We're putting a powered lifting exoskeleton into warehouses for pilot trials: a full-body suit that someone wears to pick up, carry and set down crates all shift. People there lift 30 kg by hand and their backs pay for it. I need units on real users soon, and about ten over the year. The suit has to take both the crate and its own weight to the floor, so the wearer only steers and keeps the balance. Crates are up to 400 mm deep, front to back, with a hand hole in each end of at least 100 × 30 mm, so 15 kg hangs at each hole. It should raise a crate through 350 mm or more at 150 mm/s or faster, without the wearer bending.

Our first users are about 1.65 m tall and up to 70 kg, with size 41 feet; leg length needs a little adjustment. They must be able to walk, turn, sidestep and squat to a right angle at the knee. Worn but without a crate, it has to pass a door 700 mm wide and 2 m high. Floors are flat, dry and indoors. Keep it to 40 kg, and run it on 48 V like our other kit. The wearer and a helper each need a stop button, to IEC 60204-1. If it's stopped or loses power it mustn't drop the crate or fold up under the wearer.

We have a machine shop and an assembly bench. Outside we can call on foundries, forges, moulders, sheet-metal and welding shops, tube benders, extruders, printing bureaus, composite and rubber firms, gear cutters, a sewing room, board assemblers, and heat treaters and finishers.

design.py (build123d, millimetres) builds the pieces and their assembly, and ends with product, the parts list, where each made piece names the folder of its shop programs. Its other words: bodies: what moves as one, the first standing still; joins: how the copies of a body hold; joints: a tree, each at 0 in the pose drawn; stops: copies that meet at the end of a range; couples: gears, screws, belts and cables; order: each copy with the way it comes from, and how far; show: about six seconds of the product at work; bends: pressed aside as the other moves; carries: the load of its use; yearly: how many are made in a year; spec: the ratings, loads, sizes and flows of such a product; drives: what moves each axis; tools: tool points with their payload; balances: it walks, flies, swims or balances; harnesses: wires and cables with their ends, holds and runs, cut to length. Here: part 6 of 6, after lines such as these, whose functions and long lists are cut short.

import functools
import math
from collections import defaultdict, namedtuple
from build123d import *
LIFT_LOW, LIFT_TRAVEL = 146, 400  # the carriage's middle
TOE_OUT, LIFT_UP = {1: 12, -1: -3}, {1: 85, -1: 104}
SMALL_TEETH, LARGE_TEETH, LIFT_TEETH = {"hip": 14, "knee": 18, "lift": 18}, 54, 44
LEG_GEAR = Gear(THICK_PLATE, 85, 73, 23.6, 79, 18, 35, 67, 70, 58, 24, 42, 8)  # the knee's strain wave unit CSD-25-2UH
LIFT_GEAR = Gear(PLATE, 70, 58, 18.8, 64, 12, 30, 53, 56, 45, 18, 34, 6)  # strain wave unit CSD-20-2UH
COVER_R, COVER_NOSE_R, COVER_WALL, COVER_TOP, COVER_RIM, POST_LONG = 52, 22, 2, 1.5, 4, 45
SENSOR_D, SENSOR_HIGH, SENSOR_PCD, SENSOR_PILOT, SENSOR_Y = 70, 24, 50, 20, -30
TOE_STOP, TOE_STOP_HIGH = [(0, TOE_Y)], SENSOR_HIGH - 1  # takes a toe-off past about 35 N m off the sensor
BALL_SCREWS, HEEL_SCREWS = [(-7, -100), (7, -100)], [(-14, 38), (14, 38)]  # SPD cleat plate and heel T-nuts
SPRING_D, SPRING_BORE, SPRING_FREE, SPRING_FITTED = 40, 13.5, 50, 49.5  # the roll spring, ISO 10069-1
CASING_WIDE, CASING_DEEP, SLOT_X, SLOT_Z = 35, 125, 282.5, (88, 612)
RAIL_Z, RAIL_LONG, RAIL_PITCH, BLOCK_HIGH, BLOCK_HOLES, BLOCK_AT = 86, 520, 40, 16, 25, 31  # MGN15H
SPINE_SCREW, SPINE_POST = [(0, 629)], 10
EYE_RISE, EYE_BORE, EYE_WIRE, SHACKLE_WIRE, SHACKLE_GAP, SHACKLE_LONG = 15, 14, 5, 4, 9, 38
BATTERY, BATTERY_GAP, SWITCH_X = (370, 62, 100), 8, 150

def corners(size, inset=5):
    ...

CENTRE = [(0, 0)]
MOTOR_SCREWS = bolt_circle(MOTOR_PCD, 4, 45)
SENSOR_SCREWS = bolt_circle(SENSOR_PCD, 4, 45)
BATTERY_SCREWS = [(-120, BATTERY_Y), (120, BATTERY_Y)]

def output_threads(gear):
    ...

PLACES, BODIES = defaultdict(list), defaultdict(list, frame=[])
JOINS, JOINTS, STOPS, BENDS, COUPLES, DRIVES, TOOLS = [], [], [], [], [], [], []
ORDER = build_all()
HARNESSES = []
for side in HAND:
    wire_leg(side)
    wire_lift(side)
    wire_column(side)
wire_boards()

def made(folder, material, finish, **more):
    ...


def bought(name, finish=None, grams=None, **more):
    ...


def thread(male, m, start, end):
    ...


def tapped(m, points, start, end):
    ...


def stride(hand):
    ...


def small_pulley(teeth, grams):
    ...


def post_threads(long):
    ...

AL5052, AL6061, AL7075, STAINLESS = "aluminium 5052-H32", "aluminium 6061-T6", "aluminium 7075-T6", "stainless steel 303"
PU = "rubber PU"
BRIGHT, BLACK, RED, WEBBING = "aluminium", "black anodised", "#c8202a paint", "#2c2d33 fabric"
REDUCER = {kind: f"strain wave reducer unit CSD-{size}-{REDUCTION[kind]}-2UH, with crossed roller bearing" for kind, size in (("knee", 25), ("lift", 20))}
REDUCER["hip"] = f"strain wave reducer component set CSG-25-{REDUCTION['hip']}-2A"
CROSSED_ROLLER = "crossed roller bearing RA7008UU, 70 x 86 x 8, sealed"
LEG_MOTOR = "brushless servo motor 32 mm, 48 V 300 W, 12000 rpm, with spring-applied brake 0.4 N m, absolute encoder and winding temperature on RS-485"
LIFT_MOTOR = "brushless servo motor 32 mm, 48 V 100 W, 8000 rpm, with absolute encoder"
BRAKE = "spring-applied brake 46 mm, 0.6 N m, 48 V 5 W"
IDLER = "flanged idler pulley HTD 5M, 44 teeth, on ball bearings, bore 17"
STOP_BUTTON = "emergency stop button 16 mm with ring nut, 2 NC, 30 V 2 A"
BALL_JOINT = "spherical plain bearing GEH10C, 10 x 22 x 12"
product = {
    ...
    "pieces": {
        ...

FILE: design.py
        "Front panel": made("front_panel", AL5052, BRIGHT),
        "Rear panel": made("rear_panel", AL5052, BRIGHT),
        "Left casing": made("left_casing", AL5052, "black paint"),
        "Right casing": made("right_casing", AL5052, "black paint"),
        "Side cap": made("side_cap", "PA12", RED),
        "Top cap": made("top_cap", AL5052, RED),
        "Lift pulley": made("lift_pulley", AL6061, BRIGHT),
        "Idler axle": made("idler_axle", AL7075, BRIGHT),
        "Carriage": made("carriage", AL6061, BLACK),
        "Belt clamp": made("belt_clamp", AL6061, BRIGHT),
        "Gear plate": made("gear_plate", AL6061, BRIGHT),
        "Brake hub": made("brake_hub", AL7075, BRIGHT),
        "Gear cover": made("gear_cover", "PA12", RED),
        "Beam cleat": made("beam_cleat", AL6061, BRIGHT),
        "Top beam": made("top_beam", AL5052, RED),
        "Beam back": made("beam_back", AL5052, RED),
        "Stop box": made("stop_box", "PA12", RED),
        "Inner arm plate": made("inner_arm_plate", AL6061, BLACK),
        "Left arm plate": made("left_arm_plate", AL6061, BLACK),
        "Right arm plate": made("right_arm_plate", AL6061, BLACK),
        "Top chord": made("top_chord", AL6061, BLACK),
        "Bottom chord": made("bottom_chord", AL6061, BLACK),
        "Root bar": made("root_bar", AL6061, BLACK),
        "Nose block": made("nose_block", AL6061, BLACK),
        "Hook bar": made("hook_bar", AL6061, BLACK),
        "Rod clamp": made("rod_clamp", AL6061, BLACK),
        "Hook plate": made("hook_plate", AL6061, BLACK),
        "Claw": made("claw", AL5052, BLACK),
        "Grip rod": made("grip_rod", AL7075, BRIGHT),
        "Grip": made("grip", "PA12", "black plastic"),
        "Equipment box": made("equipment_box", AL5052, BRIGHT),
        "Box lid": made("box_lid", AL5052, BRIGHT),
        "Board hood": made("board_hood", "resin", "clear"),
        "Battery carrier": made("battery_carrier", AL5052, "black paint"),
        "Drive board": made("drive_board", "FR4", "green"),
        "Control board": made("control_board", "FR4", "green"),
        "Power board": made("power_board", "FR4", "green"),
        "Sensor post": made("sensor_post", AL6061, BRIGHT),
        "Back plate": made("back_plate", AL6061, BLACK),
        "Back rib": made("back_rib", AL6061, BLACK),
        "Guard bar": made("guard_bar", AL6061, BLACK),
        "Guard post": made("guard_post", AL6061, BRIGHT),
        "Back pad": made("back_pad", "foam", "black foam"),
        "Back pad cover": made("back_pad_cover", "fabric", "black fabric"),
        "Back pad border": made("back_pad_border", "fabric", "black fabric"),
        "Shoulder strap": made("shoulder_strap", "fabric", WEBBING),
        "Shoulder pad": made("shoulder_pad", "foam", "black foam"),
        "Pad cover": made("pad_cover", "fabric", "black fabric"),
        "Pad gusset": made("pad_gusset", "fabric", "black fabric"),
        "Pad flap": made("pad_flap", "fabric", "black fabric"),
        "Chest tab": made("chest_tab", "fabric", "red fabric"),
        "Hip tab": made("hip_tab", "fabric", "red fabric"),
        "Chest strap": made("chest_strap", "fabric", WEBBING),
        "Left side strap": made("left_side_strap", "fabric", WEBBING),
        "Right side strap": made("right_side_strap", "fabric", WEBBING),
        "Left thigh loop": made("left_thigh_loop", "fabric", WEBBING),
        "Right thigh loop": made("right_thigh_loop", "fabric", WEBBING),
        "Chest pull strap": made("chest_pull_strap", "fabric", WEBBING),
        "Waist belt": made("waist_belt", "fabric", WEBBING),
        "Foot cap": made("foot_cap", AL5052, "black paint"),
        "Crush sleeve": made("crush_sleeve", AL7075, BRIGHT),
        "Left roll shelf": made("left_roll_shelf", AL6061, BRIGHT),
        "Right roll shelf": made("right_roll_shelf", AL6061, BRIGHT),
        "Edge strip": made("edge_strip", AL5052, BRIGHT),
        "Beam stay": made("beam_stay", AL6061, BRIGHT),
        "Battery stop": made("battery_stop", "PA12", "black plastic"),
        "Belt stop box": made("belt_stop_box", "PA12", "black plastic"),
        "Belt stop plate": made("belt_stop_plate", AL6061, BLACK),
        "Motor slide": made("motor_slide", AL6061, BRIGHT),
        "Lift stop": made("lift_stop", AL6061, BLACK),
        "Lift buffer": made("lift_buffer", "rubber NR", "black rubber"),
        "Reducer housing": bought(REDUCER["lift"], "steel", 350),
        "Reducer output": bought(REDUCER["lift"], "steel", 230, threads=tapped(LIFT_GEAR.output_m, *output_threads(LIFT_GEAR))),
        "Wave generator": bought(REDUCER["lift"], "steel", 70),
        "Hip reducer housing": bought(REDUCER["hip"], "steel", 200),
        "Hip reducer output": bought(REDUCER["hip"], "steel", 50),
        "Hip wave generator": bought(REDUCER["hip"], "steel", 170),
        "Knee reducer housing": bought(REDUCER["knee"], "steel", 660),
        "Knee reducer output": bought(REDUCER["knee"], "steel", 420, threads=tapped(LEG_GEAR.output_m, *output_threads(LEG_GEAR))),
        "Knee wave generator": bought(REDUCER["knee"], "steel", 120),
        "Leg motor": bought(LEG_MOTOR, "#3a3c42 paint", 680, threads=tapped(3, MOTOR_SCREWS, 0, -7)),
        "Leg rotor": bought(LEG_MOTOR, "steel", 150),
        "Lift motor": bought(LIFT_MOTOR, "#3a3c42 paint", 360, threads=tapped(3, MOTOR_SCREWS, 0, -7)),
        "Lift rotor": bought(LIFT_MOTOR, "steel", 70),
        "Small pulley": small_pulley(SMALL_TEETH["knee"], 16),
        "Hip pulley": small_pulley(SMALL_TEETH["hip"], 10),
        "Hip belt": bought("timing belt HTD 490-5M-9", "black rubber", 17, material="rubber CR"),
        "Leg belt": bought("timing belt HTD 500-5M-9", "black rubber", 17, material="rubber CR"),
        "Motor belt": bought("timing belt HTD 375-5M-9", "black rubber", 13, material="rubber CR"),
        "Lift belt": bought("timing belt HTD 5M-15, steel cord, 1470 long", "dark grey rubber", 85, material="rubber CR"),
        "Idler wheel": bought(IDLER, "aluminium", 90),
        "Idler hub": bought(IDLER, "steel", 20),
        "Lift brake": bought(BRAKE, "blackened steel", 160),
        "Brake disc": bought(BRAKE, "steel", 15),
        "Joint encoder": bought("absolute magnetic encoder, 14 bit, RS-485, 5 V 0.2 W", "aluminium", 12),
        "Encoder magnet": bought("encoder magnet 6 x 3, NdFeB, magnetised across its diameter", "chrome", 0.6),
        "Force sensor": bought("six-axis force sensor 70 x 24, 1500 N and 120 N m, CAN with a switched terminator, 5 V 1 W", "aluminium", 190,
                               threads=tapped(6, SENSOR_SCREWS, 0, 11) + tapped(6, SENSOR_SCREWS, SENSOR_HIGH, SENSOR_HIGH - 11)),
        "Rail": bought("linear rail MGN15 x 520", "steel", 550),
        "Rail block": bought("linear guide block MGN15H", "steel", 92, threads=tapped(3, corners((BLOCK_HOLES, BLOCK_HOLES), 0), BLOCK_HIGH, BLOCK_HIGH - 4)),
        "Limit switch": bought("Hall-effect proximity switch, open collector, 4.5 to 24 V", "black plastic", 6),
        "Bearing 6800 inner": bought("BEARING 6800"),
        "Bearing 6800 outer": bought("BEARING 6800"),
        "Bearing RA7008 inner": bought(CROSSED_ROLLER, "steel", 50),
        "Bearing RA7008 outer": bought(CROSSED_ROLLER, "steel", 50),
        "Bearing shim": bought("shim ring 81.5 x 85.8, stainless, from a set of 0.1 to 0.5 in steps of 0.02", "stainless steel", 1),
        "Spiral ring": bought("spiral retaining ring VSM-70, for a 70 mm shaft", "blackened steel", 5, material="spring steel", flexible=True),
        "Roll bush": bought("wrapped bronze flanged bush 18 x 20 x 22, flange 26", "brass", 14, material="phosphor bronze"),
        "Roll spring": bought(f"elastomer compression spring ISO 10069-1, PUR 90 Shore A, {SPRING_D} x {SPRING_BORE}, {SPRING_FREE} mm free, "
                              "570 N/mm, 8500 N at 15 mm", "black rubber", 66, material=PU),
        "Ankle ball": bought(BALL_JOINT, "steel", 9),
        "Ankle ball seat": bought(BALL_JOINT, "steel", 9),
        "Swivel bush": bought("polymer plain bush 25 x 28 x 15", "dark grey plastic", 3, material="acetal (POM)"),
        "Flanged bush": bought("polymer flanged bush 25 x 28 x 21.5", "dark grey plastic", 5, material="acetal (POM)"),
        "Shaft seal": bought("radial shaft seal 12 x 16 x 3", "black rubber", 1, material="rubber NBR"),
        "Cap O-ring": bought("ORING 56x1"),
        "Leg cap O-ring": bought("ORING 70x1"),
        "Eye bolt": bought("eye bolt M6, stainless", "stainless steel", 14, threads=[thread(True, 6, (0, 0, 0), (0, 0, -12))]),
        "Hanging eye": bought("eye bolt M10, stainless", "stainless steel", 60, threads=[thread(True, 10, (0, 0, 0), (0, 0, -18))]),
        "Shackle": bought("long D shackle 4 mm, stainless", "stainless steel", 11, threads=[thread(False, 4, (0, y, -SHACKLE_LONG), (0, 2 * y, -SHACKLE_LONG)) for y in (-4.35, 4.35)]),
        "Shackle pin": bought("screw pin for a 4 mm shackle", "stainless steel", 3, threads=[thread(True, 4, (0, 0, 0), (0, 0, -17.4))]),
        "Grip button": bought("thumb rocker button 12 mm, (on)-off-(on), 24 V 1 A, with a 400 mm lead", "stainless steel", 8),
        "Rod plug": bought("ribbed plug for a 16 mm tube", "black plastic", 1, material="PP"),
        "Stop button": bought(STOP_BUTTON, "red plastic", 19, threads=[thread(True, 16, (0, 0, 0), (0, 0, -24))]),
        "Stop button nut": bought(STOP_BUTTON, "black plastic", 1, threads=tapped(16, CENTRE, 4, 0)),
        "Limit magnet": bought("MAGNET 6x3"),
        "Roll stop pin": bought("hardened dowel with internal thread ISO 8735 10 x 35", "steel", 18, threads=tapped(6, CENTRE, 0, 16)),
        "Battery": bought("lithium-ion battery pack 48 V 10 Ah, 40 A, with main switch, protection board and thermistor", "#7a1f33 plastic", 2500,
                          threads=tapped(5, [(x, 0) for x, _ in BATTERY_SCREWS], BATTERY[2] / 2, BATTERY[2] / 2 - 10)),
        "Floor grommet": bought("edge grommet for a slot 143 x 19", "black rubber", 4, material="rubber EPDM"),
        "Roof grommet": bought("oval grommet 40 x 26", "black rubber", 2, material="rubber EPDM"),

        "Round grommet": bought("grommet, bore 6, for a 9 mm hole", "black rubber", 0.5, material="rubber EPDM"),
        "Wire liner": bought("nylon cable bush for a 13 mm hole", "black plastic", 0.5, material="PA6"),
        "Tie mount": bought("bonded cable tie mount 19 x 19", "black plastic", 0.8, material="PA6"),
        "Cable bush": bought("split strain-relief bush for a slot 28 x 10, cable 3.5", "black rubber", 2, material="rubber EPDM"),
        "Left shoe": bought("SPD cycling shoe, left, size 41, ordered with two M5 T-nuts in the heel", "#26262a leather", 300, threads=tapped(5, BALL_SCREWS + HEEL_SCREWS, 0, 7.5)),
        "Right shoe": bought("SPD cycling shoe, right, size 41, ordered with two M5 T-nuts in the heel", "#26262a leather", 300, threads=tapped(5, [(x, -y) for x, y in BALL_SCREWS + HEEL_SCREWS], 0, 7.5)),
        "Strap buckle": bought("ladder-lock harness buckle for 45 mm webbing", "steel", 28),
        "Waist buckle": bought("belt slide buckle for 50 mm webbing", "aluminium", 25),
        "Chest buckle": bought("side-release buckle for 38 mm webbing", "dark grey plastic", 22),
        "Chest slider": bought("three-bar slider clip for 38 mm webbing", "dark grey plastic", 4),
        "Press stud": bought("press stud 14 mm", "chrome", 2),
        "Long post": bought("hex spacer M4 x 45, male-female, aluminium", "aluminium", 5, threads=post_threads(POST_LONG)),
        "Short post": bought("hex spacer M4 x 35, male-female, aluminium", "aluminium", 4, threads=post_threads(CASING_WIDE)),
        "Toe stop": bought("hex spacer M4 x 23, male-female, steel", "zinc steel", 7, threads=post_threads(TOE_STOP_HIGH)),
        "Spine post": bought("hex spacer M4 x 10, male-female, aluminium", "aluminium", 1, threads=post_threads(SPINE_POST)),
        "Thumb screw": bought("knurled thumb screw DIN 464 M5 x 10", "steel", 12, threads=[thread(True, 5, (0, 0, 0), (0, 0, -10))]),
        "Standoff": bought("STANDOFF M3x8"),
        "Clinch nut": bought("CLINCH M3"),
        "Dowel 3": bought("ISO2338 3x8"),
        "Long dowel": bought("ISO2338 6x30"),
        "Dowel 6": bought("ISO2338 6x20"),
        "Dowel 8": bought("ISO2338 8x20"),
        "Wide washer M4": bought("wide washer ISO 7093 M4", "steel", 1),
        "Wide washer M5": bought("wide washer ISO 7093 M5", "steel", 1.5),
        "Set screw": bought("ISO4026 M3x8"),
        "Set screw M3x4": bought("ISO4026 M3x4"),
        "Set screw M3x5": bought("ISO4026 M3x5"),
        "Set screw M6x20": bought("ISO4026 M6x20"),
        "Button screw M3x5": bought("ISO7380 M3x5", "zinc steel"),
        "Button screw M3x6": bought("ISO7380 M3x6", "zinc steel"),
        "Button screw M3x8": bought("ISO7380 M3x8", "zinc steel"),
        "Button screw M4x8": bought("ISO7380 M4x8", "zinc steel"),
        "Button screw M4x10": bought("ISO7380 M4x10", "zinc steel"),
        "Button screw M5x10": bought("ISO7380 M5x10", "zinc steel"),
        "Button screw M5x12": bought("ISO7380 M5x12", "zinc steel"),
        "Button screw M6x12": bought("ISO7380 M6x12", "zinc steel"),
        "Button screw M6x16": bought("ISO7380 M6x16", "zinc steel"),
        "Button screw M8x16": bought("ISO7380 M8x16", "zinc steel"),
        "Cap screw M3x8": bought("ISO4762 M3x8", "zinc steel"),
        "Cap screw M3x10": bought("ISO4762 M3x10", "zinc steel"),
        "Cap screw M3x12": bought("ISO4762 M3x12", "zinc steel"),
        "Cap screw M3x30": bought("ISO4762 M3x30", "zinc steel"),
        "Cap screw M3x35": bought("ISO4762 M3x35", "zinc steel"),
        "Cap screw M4x8": bought("ISO4762 M4x8", "zinc steel"),
        "Cap screw M4x10": bought("ISO4762 M4x10", "zinc steel"),
        "Cap screw M4x14": bought("ISO4762 M4x14", "zinc steel"),
        "Cap screw M4x20": bought("ISO4762 M4x20", "zinc steel"),
        "Cap screw M4x25": bought("ISO4762 M4x25", "zinc steel"),
        "Cap screw M5x16": bought("ISO4762 M5x16", "zinc steel"),
        "Cap screw M5x20": bought("ISO4762 M5x20", "zinc steel"),
        "Cap screw M5x25": bought("ISO4762 M5x25", "zinc steel"),
        "Cap screw M6x8": bought("ISO4762 M6x8", "zinc steel"),
        "Cap screw M6x14": bought("ISO4762 M6x14", "zinc steel"),
        "Cap screw M6x16": bought("ISO4762 M6x16", "zinc steel"),
        "Cap screw M6x18": bought("ISO4762 M6x18", "zinc steel"),
        "Cap screw M6x30": bought("ISO4762 M6x30", "zinc steel"),
        "Cap screw M6x45": bought("ISO4762 M6x45", "zinc steel"),
        "Cap screw M6x60": bought("ISO4762 M6x60", "zinc steel"),
        "Cap screw M8x20": bought("ISO4762 M8x20", "zinc steel"),
        "Countersunk screw M3x6": bought("ISO10642 M3x6", "zinc steel"),
        "Countersunk screw M3x8": bought("ISO10642 M3x8", "zinc steel"),
        "Countersunk screw M3x10": bought("ISO10642 M3x10", "zinc steel"),
        "Countersunk screw M3x30": bought("ISO10642 M3x30", "zinc steel"),
        "Countersunk screw M4x12": bought("ISO10642 M4x12", "zinc steel"),
        "Countersunk screw M4x14": bought("ISO10642 M4x14", "zinc steel"),
        "Countersunk screw M6x16": bought("ISO10642 M6x16", "zinc steel"),
        "Countersunk screw M8x20": bought("ISO10642 M8x20", "zinc steel"),
    },
    "bodies": dict(BODIES),
    "joins": JOINS,
    "joints": JOINTS,
    "stops": STOPS,
    "bends": BENDS,
    "couples": COUPLES,
    "drives": DRIVES,
    "tools": TOOLS,
    "balances": True,  # it walks, and its wearer keeps the balance; empty, it hangs from a gantry by its eye
    "harnesses": HARNESSES,
    "order": ORDER,
    "carries": [{"on": ["Claw-1", "Claw-2"], "newtons": 300}],
    "spec": {"grams": 40000,
             "volts": 48, "loads": [{"on": f"Claw-{k}", "newtons": 150, "way": [0, 0, -1]} for k in (1, 2)]},
    "show": [
        {"move": {"left lift": -LIFT_UP[1], "right lift": -LIFT_UP[-1]}, "seconds": 0.7},
        {"move": {"left lift": LIFT_TRAVEL - 20 - LIFT_UP[1], "right lift": LIFT_TRAVEL - 20 - LIFT_UP[-1]}, "seconds": 2},
        *stride("left"),
        *stride("right"),
        {"move": {"left lift": 0, "right lift": 0}, "seconds": 1.6},
    ],
}
